We are a small workshop that builds aids to order for single disabled customers. A rehabilitation centre wants an upper-limb exoskeleton: a worn frame that bends the elbows of a seated man with quadriplegia when his own weak muscle signals ask for it.

1. Ten a year, each set up for one wearer.
2. Each elbow lifts a large limp forearm and hand: 25 N at 170 mm from the elbow, 4.2 N m. Travel from 10 degrees or straighter to at least 105 degrees, in 5 s or less.
3. A caught arm is never forced with more than 12 N m, even if the electronics fail.
4. A stop that either hand or a helper can hold. After a stop or power loss the forearm takes at least 2 s to sink.
5. Wearer or helper can swing the upper arm out sideways to at least 70 degrees. The empty frame stays where it is left, with nothing to release, and moves with 12 N or less at the wrist.
6. Wearer: shoulder joints 380 mm apart, shoulder joint to elbow 350 mm (10 mm either way is acceptable), head 155 mm wide without ears and 200 mm long, upper chest 180 mm deep.
7. One helper puts it on without leaning him forward. His backrest ends 150 mm below his shoulders, and nothing rigid behind him may reach lower.
8. With arms down he passes an 800 mm doorway.
9. Mass 3.5 kg or less.
10. It uses the centre's 11.1 V lithium packs (55 x 69 x 19 mm, one XT30 lead) and disposable electrodes with 3.9 mm studs. It has no path to the mains or a computer while worn.
11. Dry indoor use.
12. Materials, bought parts and outside work: aim for 1,500 euros a set.
13. We have welding, machining, sheet metal, woodwork, sewing, printing and electronics benches. Local firms cast, mould, forge, cut, coat and make circuit boards.

**Design reasoning**

**What 25 N at the forearm does further up**

With the forearm level, the limb asks 25 N x 0.17 m = 4.25 N m. The frame's own forearm, about 0.18 kg, adds some 0.1 N m. The elbow therefore needs about 4.4 N m continuously.

I let the frame carry the whole 25 N to the wearer's shoulders. A shoulder hinge behind him lies about 340 mm behind that load, so it is tilted by 25 x 0.34 = 8.5 N m, or about 10 N m with the frame arm's own weight. These moments are small for a metal tube: at the post's 18 mm hole, its weakest section, 10 N m / 340 mm³ = 29 MPa, against some 100 MPa in welded 6061. Corners, thin walls and joints need the care.

**A ring that passes the head and still fits the chest**

A pack with a belt would mean leaning the wearer forward. A yoke that opens would need a latch. I choose a closed yoke that a helper lowers over the head: two hoops of flat tube, joined by a chest plate in front and a cross tube behind.

The hoops leave 164 mm between them, and the chest and back pads leave about 225 mm. That passes a head 155 x 200 mm but is loose on a chest 180 mm deep. A 20 mm foam pad in front and a 25 mm one behind therefore go on afterwards by hook and loop. One closes the gap to 205 mm, both to 180 mm.

Two loaded elbows tip the yoke forward with about 9 N m. The chest pad answers at a lever of about 107 mm, so it presses with 84 N. It reaches this wearer through the front fitting pad. At the rear one's 80 x 36 mm that would be 29 kPa on his chest, so the front one covers the chest pad's whole 120 x 60 mm: 84 / (0.12 x 0.06) = 11,700 Pa, or 12 kPa.

**Putting the hinge in line with the wearer's joint**

Swinging the arm sideways needs a fore-and-aft axis through the shoulder joint. A hinge on the shoulder tube would be simpler, but it would sit 85 mm too high. At 82 degrees the frame would have shifted 2 x 85 x sin 41 = 112 mm against the limb. A hinge in front would stand in the hand's way.

So an outrigger rises from each hoop and carries a tube running back over the shoulder. A post hangs from that tube to the hinge. From the upper-arm tube, a spur and a knee lead round to meet it. The axes are 380 mm apart, and the elbow is 353 mm below.

The hinge is a hollow 12 mm pin of hard-anodised 7075 in two flanged plastic bushes. Their barrels are centred 22 mm apart in a 30 mm boss. The tilt loads each with 10 / 0.022 = 455 N, or 4.7 MPa over 12 x 8 mm.

**Staying put without a lock**

A lock behind the wearer's back would have to be released by someone. A friction brake does not. The frame's arm, about 0.86 kg centred some 280 mm out, asks 2.4 N m when level. A disc spring presses a keyed washer on a phenolic lining with 560 N: 560 x 0.3 x 12.6 mm gives 2.1 N m. The front bush's flange brings the estimate to 2.7 N m.

More would be worse. The yoke itself is estimated to roll on the shoulders at 4.4 N m. A pin in a curved slot limits travel to 0 and 82 degrees.

**An elbow drive that lets the arm sink**

A worm gearmotor would lie close to the arm, but a self-locking one would hold the forearm up after a stop. I buy a flat spur gearmotor of 256:1, rated 5 N m at 8 rpm. Its motor stands outward, parallel to the elbow axis. With arms down the whole frame is then about 685 mm wide, which the doorway allows.

The driver's 1.4 A limit allows about 5 x 1.4 / 0.9 = 7.8 N m. The gearbox's output nose pilots in a 4 mm plate of 7075, which alone carries the forearm sideways. I keep that plate whole between tube and gear case, and cut windows elsewhere. A 5 mm dowel in its curved slot gives hard stops at 5 and 120 degrees.

**When the arm is caught**

A current limit can fail, so a mechanical clutch sits between shaft and forearm. A disc spring presses two phenolic linings with 1330 N: 2 x 1330 x 0.3 x 12.6 mm = 10 N m. That is above the drive's 8 N m peak and below the gearbox's 12 N m momentary rating.

The angle magnet sits on a screw that is fast in the forearm plate and passes through the hollow shaft. After a slip, the sensor still reads the forearm.

**Thin tube, and the places where it would fold**

The frame uses about 2.9 m of 38 x 16 x 1 mm tube. In aluminium this is 0.8 kg. In steel it would be about 2.4 kg, which breaks the mass limit. I use 6061 because it welds, with 0.8 mm walls in the forearms.

Ten sets a year pay for no tooling. The tubes are sawn and drilled, all but the forearms are TIG welded, and flat pieces are laser cut. The chest plate, caps and boxes are printed in ABS. The chest plate has a 1.2 mm skin and ribs, and is printed on its front face.

One-millimetre webs stiffen the mitres that carry the arm. M4 screws that cross a tube run in flanged sleeves, so tightening them does not crush it.

Where the shoulder tube hangs under the outrigger, 5 N m of pitch acts over half the 38 mm contact. That is about 260 N on two M3 screws. A tapped 6 mm plate in one tube and a bar in the other spread this pull toward the narrow walls. The screws are M3 x 25 and end inside the outrigger's tube. Its top is 27 mm from their heads, so an M3 x 45 would stand 18 mm proud and could snag.

**Signals, power and the stop**

The control box sits high on the cross tube, above the backrest. The battery slides out of it for charging. Its only lead fits either the box or the charger, and the box has no charging inlet. A tongue on the lid blocks the USB slot.

Electrode bars take the 3.9 mm studs. Trimmers and teach buttons are reached through the closed lid.

The stop is a latching button in a hand pendant on a 1.3 m lead. Its contact is normally closed, so a broken lead also stops the motors. A relay then puts each motor on 33 ohms, which brakes the sinking arm.

Each arm's five wires are tied up on the bench, and the ties push into holes in the tubes. The left harness loops over the shoulder, and the right one runs under spur and knee.

**Order of building and service**

Yoke, shoulder rails and arms are welded first, and the hinge bosses are reamed afterwards, because welding pulls them. The rails are screwed under the outriggers, then the control box is fitted.

Each clutch is set with a torque wrench before it joins its forearm. The long shaft screw centres the forearm plate before the hub screws are tightened. The arms are then hung, and each brake nut is turned until the straight arm just stays out, and then on until raising it just below its upper stop takes 8.7 N at the wrist, or 4.6 N once the lifting spring is fitted. The harnesses, pendant, lid and battery follow. Brake and battery can be reached from outside; the harness plugs are under the box's lid.

**Check against the brief**

- Volume: suited to ten a year, with no tooling. Trimmers and teach buttons set each one up for its wearer.
- Elbow load: about 4.4 N m against 5 N m rated. Met for one arm or both at once, as each arm has its own gearmotor and bridge, and together they draw 2 x 0.9 x 4.4 / 5 = 1.6 A through a 3 A fuse; the gearmotor's rating is to be confirmed on ordering. Little is left for an object in the hand.
- Elbow travel: 5 to 120 degrees where 10 to 105 is asked, met. Time is 115 / 48 = 2.4 s at 12 V, of the 5 s allowed; to be tested on a low pack.
- Caught arm: set to 10 N m. A fifth more friction would reach the limit of 12 N m; scatter in friction to be tested.
- Stop: either hand or a helper can hold it, met. Sinking is estimated at 3 s against at least 2 s, after a stop or a power loss alike, as the relay drops out in both; to be tested.
- Shoulder: 82 degrees against at least 70, met. Holding has a margin of only 0.3 N m, to be tested. Raising the straight empty arm needs (2.7 + 2.4) / 0.585 = 8.7 N at the wrist, within 12 N. With the elbow bent to 120 degrees the wrist is only 353 - 232 x sin 30 = 237 mm from the axis and needs about 20 N: missed, so the arm is then better pushed at the elbow. A spring at the hinge must lift with a steady 1.2 N m, so that the brake can drop to 1.5 N m: (1.5 + 2.4 - 1.2) / 0.237 = 11.4 N, to be measured with the elbow bent, as a tenth more friction uses up the rest.
- Fit: 380 and 353 mm for his 380 and 350 mm, within the 10 mm allowed, met. The chest gap closes to 180 mm. The head passes without its ears, but 164 mm is tight over them, and a larger head won't pass: missed. The hoops must move apart to suit his width over the ears, which the centre has to measure, with shorter outriggers to match.
- Putting on and backrest: one helper lowers it and closes a strap under each armpit, to be tried. Rigid parts end about 85 mm below the shoulders, above the backrest's edge at 150 mm, met; soft leads hang lower.
- Doorway: 685 mm through 800 mm, met.
- Mass: estimated at 2.9 kg, under 3.5 kg, but without the lifting springs; to be weighed with them.
- Pack, electrodes and isolation: met. The pocket is 56 mm wide for the 55 mm pack, the sockets fit 3.9 mm studs, and the closed box has neither a charging inlet nor an open USB slot.
- Dry rooms: met; there are no seals.
- Cost: not costed, so the aim of 1,500 euros isn't shown; materials, bought parts and outside work have to be priced before release. Stock tube, laser-cut sheet, prints and one bought gearmotor per arm serve it.

Other weak spots are mine. If one arm is held out sideways and the frame carries its full load, 34 N x 0.07 m + 2.7 N m = 5.1 N m exceeds the 4.4 N m at which the yoke rolls. A soft strap under each armpit, from back tube to chest tube, therefore takes the missing 5.1 - 4.4 = 0.7 N m. It holds the far hoop down at a lever of about 220 mm, with 0.7 / 0.22 = 3.2 N, still to be tested. While it is slack, the wearer's own shoulder or a helper must carry that arm. With both arms loaded, even 12 kPa can harm skin in a long session, so sessions must be short and the chest checked. How short is still to be settled with the centre, before he wears it. The shoulder has one axis, so the frame does not swing forward. The arm is estimated to pitch 1.5 degrees under load, still to be tested.

**Not yet safe on his shoulders**

The model that follows lacks two things that I ask for above. For the lifting spring, a form that pulls steadily over the whole travel and its room beside the brake have to be worked out. For the wider hoops, his width over the ears has to be known. Both hold up its release.

design.py (build123d, millimetres) builds the pieces and their assembly, and ends with product, the parts list, where each made piece names the folder of its shop programs. Its other words: bodies: what moves as one, the first standing still; joins: how the copies of a body hold; joints: a tree, each at 0 in the pose drawn; stops: copies that meet at the end of a range; cables: drawn only; order: each copy with the way it comes from, and how far; show: about six seconds of the product at work; stands: false if it is held, hung or bolted down; mounted: what a wall, door or bench holds; yearly: how many are made in a year; spec: the ratings, loads, sizes and flows of such a product; drives: what moves each axis; tools: tool points with their payload. Part 1 of 3:

FILE: design.py
"""A shoulder-worn arm exoskeleton with a passive shoulder hinge and a driven elbow on each side."""

import math

from build123d import *


RIGHT, LEFT = SIDES = -1, 1  # the wearer's sides, as the sign of x

# ---- Pose and travel
ABDUCTION = {RIGHT: 12, LEFT: 32}
FLEXION = {RIGHT: 88, LEFT: 104}
ABDUCTION_RANGE = 0, 82
FLEXION_RANGE = 5, 120

# ---- Holes and fits
M3_HOLE, M4_HOLE, RIVET_HOLE, TIE_HOLE, GROMMET_HOLE = 3.4, 4.5, 4.1, 4.8, 8
PIN_PRESS, DOWEL_PRESS = 0.04, 0.02  # the pivot pin is this much over its hole, and a dowel's hole this much under it
RUNNING = 0.06  # a journal, sleeve or boss is this much under its hole
LEAD_IN = 0.3

# ---- Tube, and what closes and stiffens it
TUBE_W, TUBE_H = 38, 16
TUBE_WALL, FOREARM_WALL = 1, 0.8
SLEEVE_SEAT, SLEEVE_BORE = 6.5, 4.3  # an M4 screw's crush sleeve drops in through one wall
SLEEVE_SHORT, SLEEVE_FLANGE_D, SLEEVE_FLANGE_T = 0.1, 9, 0.8  # the screw draws it down on the other wall
PLUG_T, PLUG_DEPTH, PLUG_PLAY, PLUG_WALL = 1.2, 4, 0.25, 1.2
CAP_W, CAP_H, CAP_T, CAP_R, CAP_EDGE = 39, 18, 3, 2.5, 0.8

# ---- Chest plate
PLATE_W, PLATE_H, PLATE_T = 240, 97, 10
PLATE_FOOT = -138, 597  # y and z of its lower front edge, as worn
PLATE_LEAN = 18
PLATE_TOP_R, PLATE_FOOT_R, PLATE_EDGE = 5, 2, 0.8
PLATE_SCREW_X, PLATE_SCREW_UP = 111, (10, 24, 84)
PLATE_SKIN, PLATE_RIB, PLATE_BOSS, PLATE_RIB_PITCH = 1.2, 1.6, 16, 48  # ribbed back
CHEST_PAD_W, CHEST_PAD_H, CHEST_PAD_T, CHEST_PAD_UP = 120, 60, 25, 44  # stands proud of the tubes and their screws

# ---- Yoke: two hoops, a cross tube and two outriggers
HOOP_X = (PLATE_W - TUBE_W) / 2
CHEST_L, SLOPE_L, SLOPE = 100, 72, 30
CREST_L, BACK_L, CROSS_DOWN = 130, 70, 48  # leaves 225 between the chest and back pads for the head
KNEE_MITRE, CREST_MITRE = (90 - PLATE_LEAN - SLOPE) / 2, SLOPE / 2
CROSS_L = 2 * HOOP_X - TUBE_W
OUTRIGGER_Y = 20  # its front face
RISE_L, RISE, RISE_TIP = 86, 24, 0.8
RISE_RIVETS = [(49, z) for z in (-13.5, 13.5)]  # they close the welds' vents
HEAD_L, DROOP = 52, 8
HEAD_MITRE = (RISE + DROOP) / 2
WEB_T, WEB_VENT = 1, 4  # welded into the mitres that carry the arm, where the bare walls would fold
SEAM = 0.5  # a web stands proud by this much, and makes the weld's bead
HEAD_SCREW_PITCH = 16
NUT_PLATE_T, NUT_PLATE_W, NUT_ARM_W, NUT_PLATE_R = 6, 6.5, 5, 2  # these screws' thread, inside the outrigger's head
BACKING_T, BACKING_H, BACKING_SEAT, BACKING_R = 6, 4, 10, 1  # a bar on edge in the shoulder tube, with a seat for each of their heads
ACCESS_HOLE = 6.5
PAD_W, PAD_T, SHOULDER_PAD_L, BACK_PAD_L = 36, 8, 112, 150
FIT_PAD_L, FIT_PAD_T = 80, 25  # on the chest and back pads, once the head is through: one closes the yoke to 205, both to 180
FRONT_PAD_T = 20  # the front one covers the whole chest pad, to spare the skin

# ---- Shoulder hinge: a post hangs plumb from the shoulder tube, and a spur and a knee lead from the arm tube round to it
HINGE_Y = 173  # rear face of the shoulder bracket, front face of the post
BRACKET_T, BRACKET_R = 1, 2
SHOULDER_W, SHOULDER_L, SHOULDER_SCREWS = 64, 92, (22, 76)
FLANGE_DROP, FLANGE_R, FLANGE_RIVET_DROP, FLANGE_RIVET_PITCH = 29, 4, 20, 18
ARM_BRACKET_W, ARM_RIVET_PITCH = 58, 32
ARM_BRACKET_L, ARM_BRACKET_TAPER, SPUR_RIVET_Y = 151, 60, 136  # its lower edge rises to the spur's from the second of these on
PIVOT_DROP, PIVOT_TAIL, POST_WEB_W = 85, 14, 40  # from the shoulder tube's middle; post and knee reach past the pivot
PIVOT_D, PIVOT_BORE, PIVOT_HEAD_D, PIVOT_HEAD_T, PIVOT_FLATS, PIVOT_TIP = 12, 8, 16, 1.5, 10, 1.5  # its end is M12 x 1
BUSH_D, BUSH_L, BUSH_FLANGE_D, BUSH_FLANGE_T = 14, 9, 20, 1  # ISO 3547 flanged bush 12 x 14 x 9
PIVOT_BOSS_D, PIVOT_BOSS_L, KNEE_BOSS_D = 18, 30, 16
SECTOR_T, SECTOR_GAP, SECTOR_INSIDE, SECTOR_OUTSIDE, SECTOR_SPARE = 3, 0.6, 12, 32.5, 22  # it reaches so many degrees past the travel
SHOULDER_STOP_R, SHOULDER_STOP_D, STOP_PLAY = 25, 7, 0.8

# ---- Friction brake on the shoulder's pin. It holds the frame's own arm, 2.4 N m, and gives way before the yoke rolls, at 4.4
DRAG_D, DRAG_FLANGE_T, DRAG_LINING_T, DRAG_WASHER_T = 30, 2, 1.5, 2
DRAG_NUT_FLATS, DRAG_NUT_T = 14, 2
DRAG_SPRING = 25, 12.2, 0.7, 1.6  # DIN 2093 C: diameter, bore, thickness, free height
DRAG_SQUEEZE = 0.55  # 560 N, on the lining at a radius of 12.6 and a friction of 0.3, and on the front bush's flange: it slips at 2.7 N m

# ---- Upper arm: "out" is measured from the shoulder axis, "down" along the tube
ARM_OUT, ARM_L = 47, 303
ARM_TOP = ARM_BRACKET_W / 2
ELBOW_DOWN = 353
ARM_TIES_DOWN, SPUR_TIE_Y, KNEE_TIE_OUT = (76, 226), 115, 18  # the harness lies on the tube's rear face, and under spur and knee
ELBOW_PLATE_T = 4  # it alone carries the forearm sideways, so it keeps this thickness out to its front edge
ELBOW_PLATE_W, ELBOW_PLATE_UP, ELBOW_PLATE_DOWN, ELBOW_PLATE_R = 62, 134, 28, 2
ELBOW_SCREW_UP = 93, 125
ELBOW_RELIEF_UP = 80, 92  # between these its rear edge draws in to the tube's
ELBOW_WINDOWS = (-10.5, 115, 10, 30), (11.5, 115, 12, 30), (-20, 2.5, 15, 23), (0, -18, 24, 12)  # middle and size
ELBOW_STOP_R, ELBOW_STOP_D, ELBOW_STOP_L = 23, 5, 20
SPACER_D, CASE_SPACER_L, BOARD_SPACER_L = 6, 6, 10

# ---- Forearm: along it from the elbow axis, and across it
FOREARM_FROM, FOREARM_TO = 6, 260
FOREARM_SCREWS = 22, 52  # the first goes into the hub
ROOT_BACK, ROOT_FRONT, ROOT_UP, ROOT_DOWN, ROOT_R, ROOT_T = 36, 96, 35, 23, 1.5, 2
ROOT_WINDOW, WINDOW_R = (76, 0, 32, 32), 3  # it lies against the tube
HUB_SCREWS = (-7, 27), (7, 27), (-FOREARM_SCREWS[0], 0)

# ---- Slip clutch in the elbow hub
HUB_T, HUB_R, HUB_EAR, HUB_BLEND, HUB_GAP, HUB_WEB, HUB_CUP, HUB_BORE = 12, 19, 4.5, 4.5, 4, 2.5, 34, 17
FRICTION_D, FRICTION_T, CLUTCH_WASHER_T, CLUTCH_PLAY = 32, 1, 2, 0.15
CLUTCH_FLANGE_T, CLUTCH_THREAD, CLUTCH_FLATS, CLUTCH_WEAR = 2.4, 16, 13, 0.8
CLUTCH_NUT_FLATS, CLUTCH_NUT_T, CLUTCH_TIP = 19, 2.5, 1  # M16 x 1
CLUTCH_SPRING = 31.5, 16.3, 1.25, 2.15  # DIN 2093 B
CLUTCH_SQUEEZE = 0.42  # 1330 N, on two faces at a radius of 12.6 and a friction of 0.3: it slips at 10 N m

# ---- Straps
STRAP_W, STRAP_T, STRAP_LAP_GAP, STRAP_SHORT = 25, 1, 0.1, 4
FIT_TAPE_L = 60  # hook tape on the fixed pad and loop tape on the fitting pad, so that it pulls off by hand
ARM_STRAP_DOWN, ARM_LOOP = 205, (66, 0, 44)  # loop: inward and across from the tube's middle, and its radius
ARM_STRAP_TAIL = 30  # its spare length lies along the front of the loop and so many degrees round it, enough for an arm of 400 girth
WRIST_STRAP_AT, WRIST_LOOP = 232, (44, 7, 31)
ARMPIT_STRAP_H = 31  # upright, which makes it 25 wide where it slopes
ARMPIT_WAY = (140, 124, 50), 32, (642, 575)  # from its middle to its end, to where it leaves the tube and to the ribs; outward; height of ends and middle
ARMPIT_TAPE_L, ARMPIT_TAPE_AT = 40, (135.3, 640)  # hook tape on the tubes' outer narrow walls: from the strap's middle, and height

# ---- Gearmotor: z runs outward from its inner face, y up the arm from the elbow axis
CASE_W, CASE_TOP, CASE_CUT_W, CASE_CUT_H, CASE_R = 50, 79, 15, 13, 1.5
CASE_H, COVER_T = 15, 2
CASE_SCREWS = [(x, y) for y in (-21.5, 40) for x in (-21.5, 21.5)]
NOSE_D, NOSE_L = 12, CASE_SPACER_L + ELBOW_PLATE_T  # the output bearing's nose pilots in the elbow plate
SHAFT_D, SHAFT_FLATS, SHAFT_FIT, SHAFT_FLAT_L, SHAFT_BORE, SHAFT_TAIL = 8, 6, 0.03, 13.5, 3.2, 17.5  # double-D and hollow
MAGNET_D, MAGNET_T = 6, 2.5
CUP_D, CUP_L, CUP_SEAT, CUP_DEEP, CUP_PLAY = 8, 5.6, 6.1, 1.5, 0.1  # carries the magnet clear of the shaft's end
MOTOR_UP, MOTOR_TURN = 62, 30
CAN_D, CAN_L, RING_D, RING_L = 35.8, 57, 37.4, 44
BOSS_D, BOSS_H, TAB_R, TAB_L = 13, 3, 11, 4
CAN_VENT, CAN_VENTS_AT = (10, 1.2), (10, 13.5, 17)  # slots across the can's top, from its front
LANCE, LANCE_AT, LANCE_TURN = (5, 7, 0.8), 33, 45  # the tongue that stops a magnet: width, length and slit; from the front, and round from the top
TIE_W, TIE_T, TIES_AT = 2.5, 1, (6, 41)
LEAD_BELOW = {RIGHT: 20, LEFT: 55}  # the leads lie this far round from the can's front

# ---- Boards at the elbow
BOARD_T = 1.6
ANGLE_BOARD_W, ANGLE_BOARD_UP, ANGLE_BOARD_DOWN, ANGLE_SOCKET_Y = 51, 11, 25.5, -18.5
LINK_BOARD, LINK_BOARD_UP, LINK_BOARD_OUT = 24, 28, 14.5  # its middle, from the elbow axis and from the cover
LINK_HOLES, LINK_SOCKET_X = [(-8.5, -7), (-8.5, 7)], (0.5, 7.5)
HOLDER_T, HOLDER_BAR, POST_W, POST_H = 2, 7, 6, 9.5

# ---- Control box, seen from behind the wearer
BOX_W, BOX_H, BOX_D, BOX_WALL, BOX_R, BOX_DOWN = 186, 84, 32, 1.6, 4, 30
BOX_RIVETS = [(x, BOX_DOWN - CROSS_DOWN + y) for x in (-66, 66) for y in (-9, 9)]
LID_SCREWS = [(x, y) for x in (-88.5, 88.5) for y in (-37.5, 37.5)]
BOSS, PILOT, SMALL_PILOT, LID_T, LID_LIP, LID_PLAY, RIVET_PAD = 6.6, 2.3, 1.75, 1.8, 2, 0.3, 2.4
BOARD_ENDS, BOARD_H, BOARD_X, BOARD_Z = (-42, 64), 76, -41, 7
BOARD_HOLES, BOARD_REST = [(x, y) for x in (BOARD_ENDS[0] + 5, BOARD_ENDS[1] - 5) for y in (-33, 33)], (28, 22)
SOCKETS = {"right arm": (37, 6), "switch": (55, 12), "left arm": (-37, 6), "stop": (-37, -14)}
JACK_X, JACK_AXIS, JACK_L, JACK_NOSE, JACK_HOLE = {RIGHT: 18, LEFT: -18}, 2.5, 14, 1.8, 9
SWITCH_X, SWITCH_Z, ROCKER_CUT = 14, 22, (19.2, 13)
BATTERY, BATTERY_X, BATTERY_Z, CRADLE_H, CRADLE_PLAY, CRADLE_RAILS = (55, 69, 19), 56.5, 7.6, 20, 0.5, 37
THUMB_NOTCH, BATTERY_STRAP_W = (24, 16), 20
SETTING_X, TRIMMER_Y, LAMP_Y, TEACH_Y = {RIGHT: 58, LEFT: 40}, -9, -18, -25  # each arm's gain trimmer, lamp and teach button, on the board
WELL_D, WELL_BORE, WELL_L = 6.4, 4, 16  # leads a screwdriver from the lid to a trimmer
PIPE_D, PIPE_L = 3, 23
TEACH_W, TEACH_BASE, TEACH_H, TEACH_D, TEACH_TRAVEL, TEACH_DIMPLE = 6, 3.5, 25, 3.5, 0.25, 8  # it stays under the lid's face
USB_Y, USB_Z, USB_W = -27, 9.5, 12  # a slot from this height to the rim passes a mini-B plug
PORTS = {  # where a lead leaves the box, and which way
    "right arm": (8, -BOX_H / 2, -90), "left arm": (-BOX_W / 2, SOCKETS["left arm"][1], 180), "stop": (-BOX_W / 2, SOCKETS["stop"][1], 180),
}
PORT_Z, PORT_SLOT = 23.5, 5  # a slot to the rim passes the wires of a finished harness
XH_PITCH, XH_W, XH_H, XH_PLUG_H = 2.5, 5.75, 7, 9.8  # JST XH
XT_X, XT_W, XT_H, XT_PITCH, XT_HOLE, XT_DEEP, XT_PLUG_L = 37, 10, 5.2, 5, 1.9, 13.1, 12  # Amass XT30; its pins lie so deep behind its mouth

# ---- Stop pendant, which the wearer holds
PENDANT_D, PENDANT_L, PENDANT_SPIGOT, PENDANT_BORE, PENDANT_PLAY, PENDANT_SCREW_HOLE = 34, 72, 6, 21.5, 0.2, 2.4
STOP_PANEL, STOP_HOLE = 3.2, 16.2  # for a 16 mm button
FINGER_ROOM = 22  # under its band

# ---- Wires
LEAD_D, FEED_D, SENSOR_D, SIGNAL_D = 1.4, 1.6, 1, 2.4
BUNDLE_D, RELIEF_AT, TIE_STAND = 4.6, 3.2, 4  # an arm's five wires; a tie's middle from a grommet's wall, and from a tube

# ---- Electrodes
ELECTRODE_L, ELECTRODE_W, ELECTRODE_T, STUD_PITCH, STUD_FACE = 70, 18, 6, 25, 4.5
GEL_D, GEL_T, STUD_D, STUD_NECK, STUD_L = 24, 1, 3.9, 3.1, 3

LOW = Align.CENTER, Align.CENTER, Align.MIN
HIGH = Align.CENTER, Align.CENTER, Align.MAX


def sin(a):
    return math.sin(math.radians(a))


def cos(a):
    return math.cos(math.radians(a))


def tan(a):
    return math.tan(math.radians(a))


def polar(r, a, start=(0, 0)):
    return start[0] + r * cos(a), start[1] + r * sin(a)


def heading(a, b):
    return math.degrees(math.atan2(b[1] - a[1], b[0] - a[0]))


# ---- Places worked out from the sizes
HOOP_FOOT = polar(PLATE_T, -PLATE_LEAN, PLATE_FOOT)
HOOP_KNEE = polar(CHEST_L, 90 - PLATE_LEAN, HOOP_FOOT)
HOOP_CREST = polar(SLOPE_L, SLOPE, HOOP_KNEE)
BACK_KNEE = polar(WEB_T, -CREST_MITRE, (2 * HOOP_CREST[0] + CREST_L - HOOP_KNEE[0], HOOP_KNEE[1]))
ARMPIT_Y = (HOOP_KNEE[0] + BACK_KNEE[0]) / 2  # midway between chest tube and back tube
RISE_START = HOOP_X - TUBE_W / 2, HOOP_CREST[1] + RISE_TIP
RISE_END = polar(RISE_L, RISE, RISE_START)
HEAD_END = polar(HEAD_L, -DROOP, RISE_END)
INSERT_SPAN = TUBE_W - 2 * (TUBE_WALL + PLUG_PLAY)  # nut plate and backing bar reach from one narrow wall to the other
WEB_TAKES = WEB_T / 2 / cos(HEAD_MITRE)  # from the length of the tube on each side of it
CORNER_TAKES = WEB_T / 2 / cos(45)  # the same at a square corner
RAIL_MIDDLE = polar(1.5 * TUBE_H, -90 - DROOP, polar(-TUBE_W / 2, -DROOP, HEAD_END))  # of the shoulder tube
PIVOT = RAIL_MIDDLE[0], RAIL_MIDDLE[1] - PIVOT_DROP
POST_RISE = (TUBE_H / 2 - CORNER_TAKES) / cos(DROOP)  # the post's rear face begins so far above the shoulder tube's middle
KNEE_Y = HINGE_Y - SECTOR_GAP - SECTOR_T  # the knee's rear face
KNEE_BOSS_L = HINGE_Y - BUSH_FLANGE_T - KNEE_Y + TUBE_H
DRAG_Y = HINGE_Y + PIVOT_BOSS_L  # the face that the lining lies on
DRAG_WASHER_Y = DRAG_Y + DRAG_LINING_T
DRAG_NUT_Y = DRAG_WASHER_Y + DRAG_WASHER_T + DRAG_SPRING[-1] - DRAG_SQUEEZE
PIVOT_END_Y = DRAG_NUT_Y + DRAG_NUT_T + PIVOT_TIP
PIVOT_L = PIVOT_END_Y - KNEE_Y + TUBE_H  # from under the pin's head
PIVOT_FLAT_L = PIVOT_END_Y - DRAG_Y - BUSH_FLANGE_T
PIVOT_THREAD_L = PIVOT_END_Y - DRAG_WASHER_Y - DRAG_WASHER_T
ELBOW_PLATE_OUT = ARM_OUT + TUBE_H
CASE_OUT = ELBOW_PLATE_OUT + ELBOW_PLATE_T + CASE_SPACER_L
HUB_OUT = ELBOW_PLATE_OUT - HUB_GAP - HUB_T
ROOT_OUT = HUB_OUT - ROOT_T
FOREARM_OUT = ROOT_OUT - TUBE_H
LININGS_OUT = HUB_OUT + HUB_T, HUB_OUT + HUB_T - HUB_WEB - FRICTION_T
CLUTCH_WASHER_OUT = LININGS_OUT[1] - CLUTCH_WASHER_T
CLUTCH_NUT_OUT = CLUTCH_WASHER_OUT - CLUTCH_SPRING[-1] + CLUTCH_SQUEEZE - CLUTCH_NUT_T
CLUTCH_OUT = CLUTCH_NUT_OUT - CLUTCH_TIP  # the clutch sleeve's inner end
CLUTCH_L = LININGS_OUT[0] + FRICTION_T + CLUTCH_FLANGE_T - CLUTCH_OUT
CLUTCH_THREAD_L = CLUTCH_WASHER_OUT + CLUTCH_WASHER_T / 2 - CLUTCH_OUT
CLUTCH_FLAT_L = LININGS_OUT[1] + CLUTCH_WEAR - CLUTCH_OUT
SHAFT_END = CLUTCH_OUT + CLUTCH_L - SHAFT_FLAT_L - CASE_OUT
COVER_Z = CASE_H + COVER_T
MOTOR = 0, MOTOR_UP
CUP_OUT = CASE_OUT + SHAFT_TAIL + CUP_PLAY
BATTERY_Y = (BOX_H - BATTERY[1]) / 2  # its end is flush with the box's top


# ================================================================ tubes


def tube(length, start=0, end=0, bevel=0, through=(), outer=(), inner=(), narrow=(), wall=TUBE_WALL):
    """Along x, its outer broad face on y = 0 and of this length, mitred at its ends; the start may be bevelled across its width too.
    Holes are (x, z, d) through both broad walls, the outer or the inner one, or in the narrow wall at z."""
    with BuildPart() as part:
        with BuildSketch(Plane.XY):
            Polygon((-TUBE_H, 0), (-TUBE_H, -TUBE_H), (length - TUBE_H * tan(end), -TUBE_H), (length, 0), align=None)
        extrude(amount=TUBE_W / 2, both=True)
        with Locations((length / 2, -TUBE_H / 2)):
            Box(length + 2 * TUBE_H, TUBE_H - 2 * wall, TUBE_W - 2 * wall, mode=Mode.SUBTRACT)
        split(bisect_by=Plane((0, 0, 0), z_dir=(1, tan(start), -tan(bevel))))
        for holes, y, depth in ((through, -TUBE_H / 2, TUBE_H), (outer, 0, TUBE_H / 2), (inner, -TUBE_H, TUBE_H / 2)):
            for x, z, d in holes:
                with Locations((x, y, z)):
                    Cylinder(d / 2, depth, rotation=(90, 0, 0), mode=Mode.SUBTRACT)
        for x, z, d in narrow:
            with Locations((x, -TUBE_H / 2, z)):
                Cylinder(d / 2, 4 * wall, mode=Mode.SUBTRACT)
    return part.part


def sized(spots, d):
    return [(x, z, d) for x, z in spots]


def tie_holes(x):
    """In both narrow walls, so that one piece serves either arm; they also vent the welds."""
    return [(x, k * TUBE_W / 2, TIE_HOLE) for k in (-1, 1)]


def chest_tube(side):
    screws = [(up - PLUG_T, side * (PLATE_SCREW_X - HOOP_X)) for up in PLATE_SCREW_UP]
    return dict(length=CHEST_L - PLUG_T, end=KNEE_MITRE, outer=sized(screws, M4_HOLE), inner=sized(screws, SLEEVE_SEAT))


def shoulder_post(side):
    """The shoulder tube droops and the post is plumb, so its mitre is bevelled."""
    pivot = POST_RISE + PIVOT_DROP
    rivets = [polar(x, 90 - side * DROOP, polar(TUBE_H / 2 + FLANGE_RIVET_DROP, -side * DROOP, (POST_RISE, 0))) for x in FLANGE_RIVETS]
    return dict(
        length=pivot + PIVOT_TAIL, start=math.degrees(math.atan(1 / cos(DROOP))), bevel=side * DROOP,
        through=[(pivot, 0, PIVOT_BOSS_D), (pivot - SHOULDER_STOP_R, 0, SHOULDER_STOP_D)],
        inner=sized(rivets, RIVET_HOLE),
    )


def upper_arm_tube(side):
    pivot = ARM_TOP - PLUG_T
    screws = [(pivot + ELBOW_DOWN - up, 0) for up in ELBOW_SCREW_UP]
    return dict(
        length=ARM_L - 2 * PLUG_T,
        outer=sized(screws, SLEEVE_SEAT) + [(pivot + x, 0, RIVET_HOLE) for x in ARM_RIVETS],
        inner=sized(screws, M4_HOLE),
        narrow=[(pivot + down, side * TUBE_W / 2, TIE_HOLE) for down in ARM_TIES_DOWN],
    )


HEAD_SCREWS, ARM_RIVETS, FLANGE_RIVETS = ([k * pitch / 2 for k in (-1, 1)] for pitch in (HEAD_SCREW_PITCH, ARM_RIVET_PITCH, FLANGE_RIVET_PITCH))
HEAD_SPOTS = [(HEAD_L - WEB_TAKES - TUBE_W / 2 + x, 0) for x in HEAD_SCREWS]
RAIL_SPOTS, BRACKET_SPOTS = [(TUBE_W / 2, z) for z in HEAD_SCREWS], [(HINGE_Y - OUTRIGGER_Y - x, 0) for x in SHOULDER_SCREWS]
FOREARM_SPOTS = [(x - FOREARM_FROM - PLUG_T, 0) for x in FOREARM_SCREWS]
KNEE_OUT = ELBOW_PLATE_OUT - CORNER_TAKES  # where the knee's rear face begins
TUBES = {
    "right_arm_tube": upper_arm_tube(RIGHT),
    "left_arm_tube": upper_arm_tube(LEFT),
    "right_chest_tube": chest_tube(RIGHT),
    "left_chest_tube": chest_tube(LEFT),
    "right_shoulder_post": shoulder_post(RIGHT),
    "left_shoulder_post": shoulder_post(LEFT),
    "slope_tube": dict(length=SLOPE_L, start=KNEE_MITRE, end=CREST_MITRE),
    "crest_tube": dict(length=CREST_L, start=CREST_MITRE, end=CREST_MITRE),
    "back_tube": dict(length=BACK_L, end=KNEE_MITRE),
    "cross_tube": dict(length=CROSS_L, outer=[(CROSS_L / 2 + x, BOX_DOWN - CROSS_DOWN - y, RIVET_HOLE) for x, y in BOX_RIVETS]),
    "outrigger_rise": dict(length=RISE_L - WEB_TAKES, end=HEAD_MITRE, outer=sized(RISE_RIVETS, RIVET_HOLE)),
    "outrigger_head": dict(length=HEAD_L - WEB_TAKES, start=HEAD_MITRE, inner=sized(HEAD_SPOTS, M3_HOLE)),
    "shoulder_tube": dict(
        length=HINGE_Y + TUBE_H - CORNER_TAKES - OUTRIGGER_Y, end=45,
        outer=sized(RAIL_SPOTS, M3_HOLE) + sized(BRACKET_SPOTS, SLEEVE_SEAT), inner=sized(RAIL_SPOTS, ACCESS_HOLE) + sized(BRACKET_SPOTS, M4_HOLE),
    ),
    "arm_spur": dict(length=KNEE_Y - CORNER_TAKES - TUBE_W, end=45, inner=[(SPUR_RIVET_Y - TUBE_W, 0, RIVET_HOLE)], narrow=tie_holes(SPUR_TIE_Y - TUBE_W)),
    "arm_knee": dict(length=KNEE_OUT + PIVOT_TAIL, start=45, through=[(KNEE_OUT, 0, KNEE_BOSS_D)], narrow=tie_holes(KNEE_OUT - KNEE_TIE_OUT)),
    "forearm_tube": dict(
        length=FOREARM_TO - CAP_T - FOREARM_FROM - PLUG_T, outer=sized(FOREARM_SPOTS, SLEEVE_SEAT), inner=sized(FOREARM_SPOTS, M4_HOLE),
        wall=FOREARM_WALL,
    ),
}


def make_right_chest_tube():
    return tube(**TUBES["right_chest_tube"])


def make_left_chest_tube():
    return tube(**TUBES["left_chest_tube"])


def make_slope_tube():
    return tube(**TUBES["slope_tube"])


def make_crest_tube():
    return tube(**TUBES["crest_tube"])


def make_back_tube():
    return tube(**TUBES["back_tube"])


def make_cross_tube():
    return tube(**TUBES["cross_tube"])


def make_outrigger_rise():
    """Its foot is cut to a wedge that lies flat on the hoop's crest."""
    with BuildPart() as part:
        add(tube(**TUBES["outrigger_rise"]))
        split(bisect_by=Plane((0, -RISE_TIP / cos(RISE), 0), z_dir=(sin(RISE), cos(RISE), 0)))
    return part.part


def make_outrigger_head():
    return tube(**TUBES["outrigger_head"])


def web(mitre, width=TUBE_W):
    """Its hole vents the tube that the welds shut in."""
    with BuildPart() as part:
        with BuildSketch():
            RectangleRounded(width + 2 * SEAM, TUBE_H / cos(mitre) + 2 * SEAM, SEAM)
        extrude(amount=WEB_T)
        Hole(WEB_VENT / 2)
    return part.part


def make_tube_web():
    return web(HEAD_MITRE)


def make_post_web():
    return web(45, POST_WEB_W)


def make_knee_web():
    return web(45)


def make_shoulder_tube():
    return tube(**TUBES["shoulder_tube"])


def make_right_shoulder_post():
    return tube(**TUBES["right_shoulder_post"])


def make_left_shoulder_post():
    return tube(**TUBES["left_shoulder_post"])


def make_arm_spur():
    return tube(**TUBES["arm_spur"])


def make_arm_knee():
    return tube(**TUBES["arm_knee"])


def make_right_arm_tube():
    return tube(**TUBES["right_arm_tube"])


def make_left_arm_tube():
    return tube(**TUBES["left_arm_tube"])


def make_forearm_tube():
    return tube(**TUBES["forearm_tube"])


def stopper(width=TUBE_W, height=TUBE_H, thick=PLUG_T, radius=0.5, edge=0.2, hollow=True, wall=TUBE_WALL):
    """Closes a tube: the flange stands on z = 0, and the spigot points to -z."""
    inner = TUBE_W - 2 * (wall + PLUG_PLAY), TUBE_H - 2 * (wall + PLUG_PLAY)
    with BuildPart() as part:
        with BuildSketch():
            RectangleRounded(width, height, radius)
        extrude(amount=thick)
        chamfer(part.edges().group_by(Axis.Z)[-1], edge)
        with BuildSketch():
            RectangleRounded(*inner, 1)
        extrude(amount=-PLUG_DEPTH)
        chamfer(part.edges().group_by(Axis.Z)[0], LEAD_IN)
        if hollow:
            Box(inner[0] - 2 * PLUG_WALL, inner[1] - 2 * PLUG_WALL, PLUG_DEPTH, align=HIGH, mode=Mode.SUBTRACT)
    return part.part


def make_end_cap():
    return stopper(CAP_W, CAP_H, CAP_T, CAP_R, CAP_EDGE)


def make_wrist_cap():
    return stopper(CAP_W, CAP_H, CAP_T, CAP_R, CAP_EDGE, wall=FOREARM_WALL)


def make_tube_plug():
    return stopper()


def make_forearm_plug():
    return stopper(wall=FOREARM_WALL)


def make_head_plug():
    """Solid, as it keeps the outrigger's end square under the arm's twist."""
    return stopper(hollow=False)


# ================================================================ turned pieces


def turned(steps, bore=0, lead=(LEAD_IN, LEAD_IN)):
    """About z, from steps of (diameter, from, to) that rise. Both ends and both mouths of the bore are chamfered."""
    outline = [(d / 2, z) for d, low, high in steps for z in (low, high)]
    (r0, z0), (r1, z1), mouth = outline[0], outline[-1], min(lead) * bool(bore)
    inside = [(bore / 2 + mouth, z1), (bore / 2, z1 - mouth), (bore / 2, z0 + mouth), (bore / 2 + mouth, z0)]
    with BuildPart() as part:
        with BuildSketch(Plane.XZ):
            Polygon(*dict.fromkeys([(r0 - lead[0], z0), (r0, z0 + lead[0]), *outline[1:-1], (r1, z1 - lead[1]), (r1 - lead[1], z1), *inside]), align=None)
        revolve(axis=Axis.Z)
    return part.part


def crush_sleeve(wall=TUBE_WALL):
    """Its flange stands on z = 0."""
    steps = [(SLEEVE_SEAT - RUNNING, wall + SLEEVE_SHORT - TUBE_H, 0), (SLEEVE_FLANGE_D, 0, SLEEVE_FLANGE_T)]
    return dict(steps=steps, bore=SLEEVE_BORE, lead=(0.2, 0.2))


ROUNDS = {
    "crush_sleeve": crush_sleeve(),
    "forearm_sleeve": crush_sleeve(FOREARM_WALL),
    "pivot_boss": dict(steps=[(PIVOT_BOSS_D - RUNNING, 0, PIVOT_BOSS_L - DRAG_FLANGE_T), (DRAG_D, PIVOT_BOSS_L - DRAG_FLANGE_T, PIVOT_BOSS_L)], bore=BUSH_D),
    "knee_boss": dict(steps=[(KNEE_BOSS_D - RUNNING, 0, KNEE_BOSS_L)], bore=PIVOT_D),
    "magnet_cup": dict(steps=[(CUP_D, 0, CUP_L)], lead=(0.2, 0.2)),
    "shoulder_stop": dict(steps=[(SHOULDER_STOP_D - RUNNING, -SECTOR_T, TUBE_H)]),
    "pivot_pin": dict(
        steps=[
            (PIVOT_HEAD_D, -PIVOT_HEAD_T, 0), (PIVOT_D + PIN_PRESS, 0, KNEE_BOSS_L - 0.5), (PIVOT_D - RUNNING, KNEE_BOSS_L - 0.5, PIVOT_L - PIVOT_THREAD_L),
            (PIVOT_D, PIVOT_L - PIVOT_THREAD_L, PIVOT_L),
        ],
        bore=PIVOT_BORE, lead=(LEAD_IN, 0.5),
    ),
    "clutch_sleeve": dict(
        steps=[
            (CLUTCH_THREAD, 0, CLUTCH_THREAD_L), (HUB_BORE - RUNNING, CLUTCH_THREAD_L, CLUTCH_L - CLUTCH_FLANGE_T),
            (FRICTION_D, CLUTCH_L - CLUTCH_FLANGE_T, CLUTCH_L),
        ],
        lead=(0.6, LEAD_IN),
    ),
}


def make_crush_sleeve():
    return turned(**ROUNDS["crush_sleeve"])


def make_forearm_sleeve():
    return turned(**ROUNDS["forearm_sleeve"])


def make_pivot_boss():
    """Welded through the post; the two bushes in its ends take the arm's tilting moment, and its flange carries the brake's lining."""
    return turned(**ROUNDS["pivot_boss"])


def make_knee_boss():
    return turned(**ROUNDS["knee_boss"])


def make_magnet_cup():
    """Screwed on the end of the screw that comes from the forearm plate through the hollow shaft, so that a slip of the clutch is read too."""
    seat, floor = CUP_SEAT / 2, CUP_L - CUP_DEEP
    with BuildPart() as part:
        add(turned(**ROUNDS["magnet_cup"]))
        with BuildSketch(Plane.XZ):
            Polygon((0, floor - seat * tan(20)), (seat, floor), (seat, CUP_L - LEAD_IN), (seat + LEAD_IN, CUP_L), (0, CUP_L), align=None)
        revolve(axis=Axis.Z, mode=Mode.SUBTRACT)
        Hole(3 / 2)  # M3
    return part.part


def make_shoulder_stop():
    return turned(**ROUNDS["shoulder_stop"])


def double_d(d, flats):
    """Its flats face along y."""
    with BuildSketch() as section:
        Circle(d / 2)
        Rectangle(2 * d, flats, mode=Mode.INTERSECT)
    return section.sketch


def flatted(d, flats):
    """What two flats take from a round of this size."""
    with BuildSketch() as cut:
        Circle(d / 2 + 1)
        Rectangle(2 * d, flats, mode=Mode.SUBTRACT)
    return cut.sketch


def make_pivot_pin():
    """Pressed into the knee up to its head, so that it turns with the arm. Two flats on its threaded end drive the brake's washer."""
    flats = flatted(PIVOT_D, PIVOT_FLATS).moved(Pos(0, 0, PIVOT_L))
    with BuildPart() as part:
        add(turned(**ROUNDS["pivot_pin"]))
        extrude(flats, -PIVOT_FLAT_L, mode=Mode.SUBTRACT)
    return part.part


def make_clutch_sleeve():
    """The gearmotor's shaft drives it by two flats, and it drives the clutch washer by two more."""
    bore, flats = double_d(SHAFT_D, SHAFT_FLATS), flatted(HUB_BORE, CLUTCH_FLATS)
    with BuildPart() as part:
        add(turned(**ROUNDS["clutch_sleeve"]))
        extrude(bore, CLUTCH_L, mode=Mode.SUBTRACT)  # for an 8 mm double-D shaft
        extrude(flats, CLUTCH_FLAT_L, mode=Mode.SUBTRACT)
    return part.part


# ================================================================ hub


def normal(a, b):
    """Outward direction of the line that runs anticlockwise from circle a to circle b, each (x, y, r)."""
    return heading(a, b) - math.degrees(math.acos((a[2] - b[2]) / math.dist(a[:2], b[:2])))


def wrap(circles, ways, grow=0):
    """Draws an arc round each circle from one direction of ways to the next, and the lines between the arcs."""
    arcs = [CenterArc(c[:2], c[2] + grow, a, (b - a) % 360) for c, a, b in zip(circles, ways, ways[1:])]
    for first, second in zip(arcs, arcs[1:]):
        Line(first @ 1, second @ 0)
    return arcs[0] @ 0, arcs[-1] @ 1


def hull(circles, grow=0):
    ways = [normal(circles[k - 1], circles[k % len(circles)]) for k in range(len(circles) + 1)]
    with BuildSketch() as outline:
        with BuildLine():
            Line(*wrap(circles, ways, grow))
        make_face()
    return outline.sketch


def hub_outline():
    rear, front, _ = HUB_SCREWS
    with BuildSketch() as outline:
        Circle(HUB_R)
        SlotCenterToCenter(2 * FOREARM_SCREWS[0], 2 * HUB_EAR)
        with Locations((0, front[1] + HUB_EAR)):
            RectangleRounded(front[0] - rear[0] + 2 * HUB_EAR, front[1], HUB_EAR, align=(Align.CENTER, Align.MAX))
        fillet([v for v in outline.vertices() if abs(math.hypot(v.X, v.Y) - HUB_R) < 0.01], HUB_BLEND)
    return outline.sketch


HUB_THREADS = [*HUB_SCREWS, (FOREARM_SCREWS[0], 0)]


def make_elbow_hub():
    """A cup that opens toward the forearm plate, at z = 0. The clutch's linings press on both faces of its web."""
    outline = hub_outline()
    with BuildPart() as part:
        extrude(outline, HUB_T)
        Cylinder(HUB_CUP / 2, HUB_T - HUB_WEB, align=LOW, mode=Mode.SUBTRACT)
        Hole(HUB_BORE / 2)
        with Locations((0, ELBOW_STOP_R)):
            Hole((ELBOW_STOP_D - DOWEL_PRESS) / 2)
        chamfer([e for e in part.edges().filter_by(GeomType.CIRCLE) if e.is_closed and abs(2 * e.radius - HUB_CUP) > 1], LEAD_IN)
        with Locations(*HUB_THREADS):
            Hole(4 / 2)  # M4
    return part.part


# ================================================================ sheet


def stop_slot(radius, pin, first, last):
    """In the open sketch: a curved slot whose ends stop a pin at these two directions."""
    spare = math.degrees(STOP_PLAY / 2 / radius)
    SlotArc(Edge.make_circle(radius, start_angle=first + spare, end_angle=last - spare), pin + STOP_PLAY, mode=Mode.SUBTRACT)


def make_nut_plate():
    """Lies on the lower wall of the outrigger's head. Its arms take the screws' pull out to the narrow walls."""
    with BuildPart() as part:
        with BuildSketch() as outline:
            SlotCenterToCenter(HEAD_SCREW_PITCH, NUT_PLATE_W)
            Rectangle(NUT_ARM_W, INSERT_SPAN)
            fillet([v for v in outline.vertices() if abs(v.X) < NUT_ARM_W and abs(v.Y) < NUT_PLATE_W], NUT_PLATE_R)
        extrude(amount=NUT_PLATE_T)
        with Locations(*[(x, 0) for x in HEAD_SCREWS]):
            Hole(3 / 2)  # M3
    return part.part


def make_backing_bar():
    """Lies across the shoulder tube and clamps its upper wall, at y = 0, to the outrigger. Its two feet keep the screws' heads in a key's reach."""
    hanging = Align.CENTER, Align.MAX
    with BuildPart() as part:
        with BuildSketch() as outline:
            Rectangle(INSERT_SPAN, BACKING_H, align=hanging)
            with Locations(*[(x, 0) for x in HEAD_SCREWS]):
                Rectangle(BACKING_T, BACKING_SEAT, align=hanging)
            fillet(outline.vertices().group_by(Axis.Y)[1].sort_by(Axis.X)[1:-1], BACKING_R)
        extrude(amount=BACKING_T)
        with Locations(*[Pos(x, 0, BACKING_T / 2) * Rot(-90, 0, 0) for x in HEAD_SCREWS]):
            Hole(M3_HOLE / 2)
    return part.part


def make_shoulder_bracket():
    """Straps the corner between shoulder tube and post. One leg lies on z = 0 and reaches to -x; the flange stands up at x = 0."""
    bend = BRACKET_R + BRACKET_T
    with BuildPart() as part:
        with BuildSketch():
            with Locations((-(SHOULDER_L + bend) / 2, 0)):
                Rectangle(SHOULDER_L - bend, SHOULDER_W)
            fillet(vertices().group_by(Axis.X)[0], 1)
            with Locations(*[(-x, 0) for x in SHOULDER_SCREWS]):
                Circle(M4_HOLE / 2, mode=Mode.SUBTRACT)
        extrude(amount=BRACKET_T)
        with BuildSketch(Plane.XZ):
            with Locations((-bend, bend)):
                Circle(bend)
                Circle(BRACKET_R, mode=Mode.SUBTRACT)
                Rectangle(bend, bend, align=(Align.MIN, Align.MAX), mode=Mode.INTERSECT)
        extrude(amount=SHOULDER_W / 2, both=True)
        with BuildSketch(Plane.YZ):
            with Locations((0, (FLANGE_DROP + bend) / 2)):
                Rectangle(SHOULDER_W, FLANGE_DROP - bend)
            fillet(vertices().group_by(Axis.Y)[-1], FLANGE_R)
            with Locations(*[(y, FLANGE_RIVET_DROP) for y in FLANGE_RIVETS]):
                Circle(RIVET_HOLE / 2, mode=Mode.SUBTRACT)
        extrude(amount=-BRACKET_T)
    return part.part


ARM_BRACKET_RIVETS = [*[(TUBE_W / 2, up) for up in ARM_RIVETS], (SPUR_RIVET_Y, 0)]


def make_arm_bracket():
    """A gusset over the weld between arm tube and spur; x runs backward from the tube's front face, y up the arm."""
    half = ARM_BRACKET_W / 2
    with BuildPart() as part:
        with BuildSketch() as outline:
            Polygon((0, -half), (ARM_BRACKET_TAPER, -half), (ARM_BRACKET_L, -TUBE_W / 2), (ARM_BRACKET_L, half), (0, half), align=None)
            fillet(outline.vertices().group_by(Axis.X)[0], 1)
            fillet(outline.vertices().group_by(Axis.X)[-1], FLANGE_R)
        extrude(amount=BRACKET_T)
        with Locations(*ARM_BRACKET_RIVETS):
            Hole(RIVET_HOLE / 2)
    return part.part


def make_stop_sector():
    """About the pivot; x points outward along the knee."""
    first, last = (90 - end for end in ABDUCTION_RANGE[::-1])
    ways = first - SECTOR_SPARE, (first + last) / 2, last + SECTOR_SPARE
    with BuildPart() as part:
        with BuildSketch() as sector:
            Circle(SECTOR_OUTSIDE)
            Polygon((0, 0), *[polar(2 * SECTOR_OUTSIDE, a) for a in ways], align=None, mode=Mode.INTERSECT)
            Circle(SECTOR_INSIDE, mode=Mode.SUBTRACT)
            fillet(sector.vertices(), SECTOR_T)
            stop_slot(SHOULDER_STOP_R, SHOULDER_STOP_D, first, last)
        extrude(amount=SECTOR_T)
    return part.part


def windows(*openings):
    """In the open sketch: lightening holes of (x, y, width, height)."""
    for x, y, width, height in openings:
        with Locations((x, y)):
            RectangleRounded(width, height, WINDOW_R, mode=Mode.SUBTRACT)


def make_elbow_plate():
    """About the elbow axis; x points forward, y up the arm. It is left whole where it bends most, between the tube and the gear case."""
    half, (low, high) = ELBOW_PLATE_W / 2, ELBOW_RELIEF_UP
    with BuildPart() as part:
        with BuildSketch() as outline:
            Polygon((-half, -ELBOW_PLATE_DOWN), (half, -ELBOW_PLATE_DOWN), (half, ELBOW_PLATE_UP), (-TUBE_W / 2, ELBOW_PLATE_UP), (-TUBE_W / 2, high),
                (-half, low), align=None)
            fillet(outline.vertices(), ELBOW_PLATE_R)
            stop_slot(ELBOW_STOP_R, ELBOW_STOP_D, *FLEXION_RANGE)
            windows(*ELBOW_WINDOWS)
        extrude(amount=ELBOW_PLATE_T)
        Hole(NOSE_D / 2)
        with Locations(*CASE_SCREWS):
            Hole(M3_HOLE / 2)
        with Locations(*[(0, up) for up in ELBOW_SCREW_UP]):
            Hole(M4_HOLE / 2)
    return part.part


def make_forearm_plate():
    with BuildPart() as part:
        with BuildSketch():
            with Locations(((ROOT_FRONT - ROOT_BACK) / 2, (ROOT_UP - ROOT_DOWN) / 2)):
                RectangleRounded(ROOT_FRONT + ROOT_BACK, ROOT_UP + ROOT_DOWN, ROOT_R)
            windows(ROOT_WINDOW)
        extrude(amount=ROOT_T)
        Hole(3 / 2)  # M3, for the screw that turns the magnet
        with Locations(*HUB_SCREWS, *[(x, 0) for x in FOREARM_SCREWS]):
            Hole(M4_HOLE / 2)
    return part.part


def make_friction_disc():
    return ring(HUB_BORE + CLUTCH_PLAY, FRICTION_D, FRICTION_T)


def make_drag_lining():
    """Lies round the rear bush's flange."""
    return ring(BUSH_FLANGE_D + 2 * CLUTCH_PLAY, DRAG_D, DRAG_LINING_T)


def keyed_washer(d, thick, shaft, flats):
    bore = double_d(shaft + CLUTCH_PLAY, flats + CLUTCH_PLAY)
    with BuildPart() as part:
        Cylinder(d / 2, thick, align=LOW)
        extrude(bore, thick, mode=Mode.SUBTRACT)
    return part.part


def make_clutch_washer():
    return keyed_washer(FRICTION_D, CLUTCH_WASHER_T, HUB_BORE, CLUTCH_FLATS)


def make_drag_washer():
    return keyed_washer(DRAG_D, DRAG_WASHER_T, PIVOT_D, PIVOT_FLATS)


def pad(length, width=PAD_W, thick=PAD_T):
    with BuildPart() as part:
        with BuildSketch():
            RectangleRounded(length, width, thick / 2)
        extrude(amount=thick)
    return part.part


def make_chest_pad():
    return pad(CHEST_PAD_W, CHEST_PAD_H, CHEST_PAD_T)


def make_shoulder_pad():
    return pad(SHOULDER_PAD_L)


def make_back_pad():
    return pad(BACK_PAD_L)


def make_front_fitting_pad():
    return pad(CHEST_PAD_W, CHEST_PAD_H, FRONT_PAD_T)


def make_rear_fitting_pad():
    return pad(FIT_PAD_L, thick=FIT_PAD_T)


def strap_turns(loop, over=(), tail=0):
    """The circles that a strap runs round, about the tube's middle with x toward the limb; the directions between them; and the length
    of its loose end. It may pass over more circles behind the tube, and go on for a tail of so many degrees round the loop."""
    near, lap = STRAP_T - TUBE_H / 2, STRAP_T + STRAP_LAP_GAP
    circles = [(near, -TUBE_W / 2, STRAP_T), loop, *over, (near - lap, TUBE_W / 2, STRAP_T)]
    ways = [180, *[normal(a, b) for a, b in zip(circles, circles[1:])], 180]
    if not tail:
        return circles, ways, TUBE_W - STRAP_SHORT
    return circles + [(x, y, r + lap) for x, y, r in circles[:2]], ways + [ways[1], ways[1] + tail], STRAP_SHORT


ARM_STRAP = strap_turns(ARM_LOOP, [(0, TUBE_W / 2 + TIE_STAND, BUNDLE_D / 2)], ARM_STRAP_TAIL)  # over the harness
WRIST_STRAP = strap_turns(WRIST_LOOP)


def strap(circles, ways, loose):
    """Hook-and-loop tape: one end sticks to the tube's outer face, and the other closes over it."""
    ends = []
    with BuildPart() as part:
        with BuildSketch():
            with BuildLine():
                for grow in (0, STRAP_T):
                    first, last = wrap(circles, ways, grow)
                    ends.append((Line(first, (first.X, TUBE_W / 2 - STRAP_SHORT)) @ 1, Line(last, polar(loose, ways[-1] + 90, tuple(last))) @ 1))
                for inner, outer in zip(*ends):
                    Line(inner, outer)
            make_face()
        extrude(amount=STRAP_W / 2, both=True)
    return part.part


def make_arm_strap():
    return strap(*ARM_STRAP)


def make_wrist_strap():
    return strap(*WRIST_STRAP)


def make_armpit_strap():
    """As it lies round the wearer's ribs, for the left side; its front and rear halves are alike, so it serves the right side too."""
    (end, leave, ribs), bulge, (high, low) = ARMPIT_WAY
    near = PLATE_W / 2 + STRAP_T
    above = [(near, -end), (near, -leave), (near + bulge, -ribs), (near + bulge, ribs), (near, leave), (near, end)]
    beside = [(-end, high), (-ribs, low), (ribs, low), (end, high)]
    with BuildPart() as part:
        with BuildSketch():
            Polygon(*[(x + STRAP_T, y) for x, y in above], *above[::-1], align=None)
        extrude(amount=2 * high)
        with BuildSketch(Plane.YZ):
            Polygon(*[(y, z - ARMPIT_STRAP_H / 2) for y, z in beside], *[(y, z + ARMPIT_STRAP_H / 2) for y, z in beside[::-1]], align=None)
        extrude(amount=2 * near, mode=Mode.INTERSECT)
    return part.part


# ================================================================ printed pieces


def make_chest_plate():
    """Its front lies on z = 0 and its lower edge on y = 0."""
    screws = [(side * PLATE_SCREW_X, up) for side in SIDES for up in PLATE_SCREW_UP]
    with BuildPart() as part:
        with BuildSketch() as face:
            Rectangle(PLATE_W, PLATE_H, align=(Align.CENTER, Align.MIN))
            fillet(face.vertices().group_by(Axis.Y)[-1], PLATE_TOP_R)
            fillet(face.vertices().group_by(Axis.Y)[0], PLATE_FOOT_R)
        extrude(amount=PLATE_T)
        chamfer(part.edges().group_by(Axis.Z)[0], PLATE_EDGE)
        with BuildSketch(Plane.XY.offset(PLATE_SKIN)):
            with Locations((0, PLATE_H / 2)):
                RectangleRounded(PLATE_W - 2 * PLATE_RIB, PLATE_H - 2 * PLATE_RIB, PLATE_TOP_R)
                Rectangle(PLATE_W, PLATE_RIB, mode=Mode.SUBTRACT)
                with GridLocations(PLATE_RIB_PITCH, 0, PLATE_W // PLATE_RIB_PITCH - 1, 1):
                    Rectangle(PLATE_RIB, PLATE_H, mode=Mode.SUBTRACT)
            with Locations(*screws):
                Circle(PLATE_BOSS / 2, mode=Mode.SUBTRACT)
        extrude(amount=PLATE_T, mode=Mode.SUBTRACT)
        with Locations(*screws):
            Hole(M4_HOLE / 2)
    return part.part


def make_board_holder():
    """Lies under the two upper cover screws; its post takes the link board on either face."""
    reach, ear = LINK_BOARD - 2, HOLDER_BAR / 2
    foot = hull([(*CASE_SCREWS[3], ear), (*CASE_SCREWS[2], ear), (0, LINK_BOARD_UP - reach / 2 + ear, POST_W)])
    with BuildPart() as part:
        extrude(foot, HOLDER_T)
        with Locations((0, LINK_BOARD_UP)):
            Box(POST_W, reach, POST_H, align=LOW)
        with Locations(*CASE_SCREWS[2:]):
            Hole(M3_HOLE / 2)
        with Locations(*[(0, LINK_BOARD_UP + y, LINK_BOARD_OUT + x) for x, y in LINK_HOLES]):
            Cylinder(SMALL_PILOT / 2, POST_W, rotation=(0, 90, 0), mode=Mode.SUBTRACT)
    return part.part


BOARD_SCREWS = [(BOARD_X + x, y) for x, y in BOARD_HOLES]
JACK_Z, XT_Z = BOARD_Z + BOARD_T + JACK_AXIS, BOARD_Z + BOARD_T + XT_H / 2
BATTERY_RAILS = [BATTERY_X + k * CRADLE_RAILS / 2 for k in (-1, 1)]
PORT_PLANES = {name: Plane((x, y, PORT_Z), x_dir=(*polar(1, a + 90), 0), z_dir=(*polar(1, a), 0)) for name, (x, y, a) in PORTS.items()}  # y is toward the lid


def settings(y):
    """Both arms' trimmers, lamps or buttons, in the box."""
    return [(BOARD_X + x, y) for x in SETTING_X.values()]

def make_control_box():
    """The battery slides from the top into a pocket of its own, and has to come out of it to be charged."""
    inner = BOX_W - 2 * BOX_WALL, BOX_H - 2 * BOX_WALL
    bay, sill, foot = BATTERY[0] + 2 * CRADLE_PLAY, BATTERY_Z - STRAP_T - CRADLE_PLAY, BATTERY_Y - BATTERY[1] / 2
    with BuildPart() as part:
        with BuildSketch():
            RectangleRounded(BOX_W, BOX_H, BOX_R)
        extrude(amount=BOX_D)
        with BuildSketch(Plane.XY.offset(BOX_WALL)):
            RectangleRounded(*inner, BOX_R - BOX_WALL)
            with Locations(*LID_SCREWS):
                RectangleRounded(BOSS, BOSS, 1.5, mode=Mode.SUBTRACT)
        extrude(amount=BOX_D, mode=Mode.SUBTRACT)
        with Locations(*BOARD_SCREWS, (BOARD_X + BOARD_REST[0], BOARD_REST[1])):
            Cylinder(BOSS / 2, BOARD_Z, align=LOW)
        with Locations(*BOX_RIVETS):
            Cylinder(6, RIVET_PAD, align=LOW)
            Hole(M4_HOLE / 2)  # leaves room for the print's shrinkage
        with Locations(*[(*p, BOX_D) for p in LID_SCREWS]):
            Hole(PILOT / 2, 10)
        with Locations(*[(*p, BOARD_Z) for p in BOARD_SCREWS]):
            Hole(PILOT / 2, BOARD_Z)
        with BuildSketch(Plane.XZ.offset(-BOX_H / 2)):
            with Locations(*[(BOARD_X + x, JACK_Z) for x in JACK_X.values()]):
                Circle(JACK_HOLE / 2)
            with Locations((SWITCH_X, SWITCH_Z)):
                Rectangle(*ROCKER_CUT)  # cut-out of a 21 x 15 rocker switch
            with Locations((BOARD_X + XT_X, XT_Z)):
                RectangleRounded(XT_W + 4 * CRADLE_PLAY, XT_H + 4 * CRADLE_PLAY, 1)
            with Locations((BATTERY_X, sill)):
                Rectangle(bay, BOX_D, align=(Align.CENTER, Align.MIN))
        extrude(amount=BOX_WALL, mode=Mode.SUBTRACT)
        with Locations((BATTERY_X, -BOX_H / 2, sill)):
            Box(BATTERY_STRAP_W + 2 * CRADLE_PLAY, 2 * BOX_WALL, STRAP_T + 2 * CRADLE_PLAY, align=LOW, mode=Mode.SUBTRACT)
        with Locations((BATTERY_X - (bay + BOX_WALL) / 2, 0)):  # the wall between battery and board
            Box(BOX_WALL, inner[1], BOX_D - LID_LIP - LID_PLAY, align=LOW)
        with Locations((BATTERY_X + (bay + BOX_WALL) / 2, BATTERY_Y)):
            Box(BOX_WALL, BATTERY[1], CRADLE_H, align=LOW)
        with BuildSketch(*[Plane.YZ.offset(x) for x in BATTERY_RAILS]):  # two rails, each with a lead-in and an end stop
            Polygon((-BOX_H / 2, 0), (BOX_H / 2, 0), (BOX_H / 2, sill), (inner[1] / 2, BATTERY_Z), (foot, BATTERY_Z), (foot, CRADLE_H), (-BOX_H / 2, CRADLE_H),
                align=None)
        extrude(amount=BOX_WALL / 2, both=True)
        with BuildSketch(*PORT_PLANES.values()):
            Circle(GROMMET_HOLE / 2)
            Rectangle(PORT_SLOT, BOX_D, align=(Align.CENTER, Align.MIN))
        extrude(amount=-BOX_WALL, mode=Mode.SUBTRACT)
        with Locations((-BOX_W / 2, USB_Y, USB_Z)):
            Box(2 * BOX_WALL, USB_W, BOX_D, align=LOW, mode=Mode.SUBTRACT)
    return part.part


def make_box_lid():
    """Its inner face lies on z = 0; lips locate it, and two ribs keep the battery on its rails. Tongues close the leads' slots, so it fits one way only.
    A long one closes the USB slot, so that no computer can be plugged in while the box is shut for wearing."""
    tongue, shutter = BOX_D - PORT_Z - GROMMET_HOLE / 2 - LID_PLAY, BOX_D - USB_Z - LID_PLAY
    rib, foot = BOX_D - BATTERY_Z - BATTERY[2] - CRADLE_PLAY, BATTERY_Y - BATTERY[1] / 2
    with BuildPart() as part:
        with BuildSketch():
            RectangleRounded(BOX_W, BOX_H, BOX_R)
        extrude(amount=LID_T)
        chamfer(part.edges().group_by(Axis.Z)[-1], 0.4)
        with GridLocations(0, BOX_H - 3 * BOX_WALL - 2 * LID_PLAY, 1, 2):
            Box(2 * LID_SCREWS[-1][0] - BOSS - 2 * LID_PLAY, BOX_WALL, LID_LIP, align=HIGH)
        with BuildSketch(*[Plane.YZ.offset(x) for x in BATTERY_RAILS]):
            Polygon((foot, 0), (foot, -rib), (BOX_H / 2 - rib, -rib), (BOX_H / 2, 0), align=None)
        extrude(amount=BOX_WALL / 2, both=True)
        with BuildSketch():
            with Locations((BATTERY_X, BOX_H / 2)):
                RectangleRounded(THUMB_NOTCH[0], 2 * THUMB_NOTCH[1], 2 * BOX_R)
        extrude(amount=LID_T + LID_LIP, both=True, mode=Mode.SUBTRACT)
        for x, y, a in PORTS.values():
            with Locations(polar(-BOX_WALL / 2, a, (x, y))):
                Box(BOX_WALL - LID_PLAY, PORT_SLOT - 2 * LID_PLAY, tongue, rotation=(0, 0, a), align=HIGH)
        with Locations(((BOX_WALL - BOX_W) / 2, USB_Y)):
            Box(BOX_WALL - LID_PLAY, USB_W - 2 * LID_PLAY, shutter, align=HIGH)
            Box(3 * BOX_WALL, BOX_WALL, shutter, align=(Align.MIN, Align.CENTER, Align.MAX))
        with Locations(*settings(TRIMMER_Y)):
            Cylinder(WELL_D / 2, WELL_L, align=HIGH)
            Hole(WELL_BORE / 2)
        with Locations(*settings(LAMP_Y)):
            Cylinder(WELL_D / 2, LID_LIP, align=HIGH)
            Hole((PIPE_D + LID_PLAY) / 2)
        with Locations(*[(*spot, LID_T) for spot in settings(TEACH_Y)]):
            CounterSinkHole(TEACH_D / 2 + 2 * LID_PLAY, TEACH_DIMPLE / 2, counter_sink_angle=100)
        with Locations(*LID_SCREWS):
            Hole(M3_HOLE / 2)
    return part.part


PENDANT_SCREW_Z = -STOP_PANEL - PENDANT_SPIGOT / 2


def make_pendant_cap():
    """Carries the stop button on z = 0, and is wired before it goes on the grip."""
    with BuildPart() as part:
        Cylinder(PENDANT_D / 2, STOP_PANEL, align=HIGH)
        chamfer(part.edges().group_by(Axis.Z)[-1], 0.8)
        with BuildSketch(Plane.XY.offset(-STOP_PANEL)):
            Circle(PENDANT_D / 2 - BOX_WALL - PENDANT_PLAY)
            Circle(PENDANT_BORE / 2, mode=Mode.SUBTRACT)
        extrude(amount=-PENDANT_SPIGOT)
        chamfer(part.edges().group_by(Axis.Z)[0], LEAD_IN)
        Hole(STOP_HOLE / 2)
        with Locations((0, 0, PENDANT_SCREW_Z)):
            Cylinder(SMALL_PILOT / 2, PENDANT_D, rotation=(0, 90, 0), mode=Mode.SUBTRACT)
    return part.part


def make_pendant_grip():
    length = PENDANT_L - STOP_PANEL
    with BuildPart() as part:
        with Locations((0, 0, -STOP_PANEL)):
            Cylinder(PENDANT_D / 2, length, align=HIGH)
            chamfer(part.edges().group_by(Axis.Z)[0], 0.8)
            Cylinder(PENDANT_D / 2 - BOX_WALL, length - BOX_WALL, align=HIGH, mode=Mode.SUBTRACT)
        Hole(GROMMET_HOLE / 2)
        with Locations((0, 0, PENDANT_SCREW_Z)):
            Cylinder(PENDANT_SCREW_HOLE / 2, 2 * PENDANT_D, rotation=(0, 90, 0), mode=Mode.SUBTRACT)
    return part.part
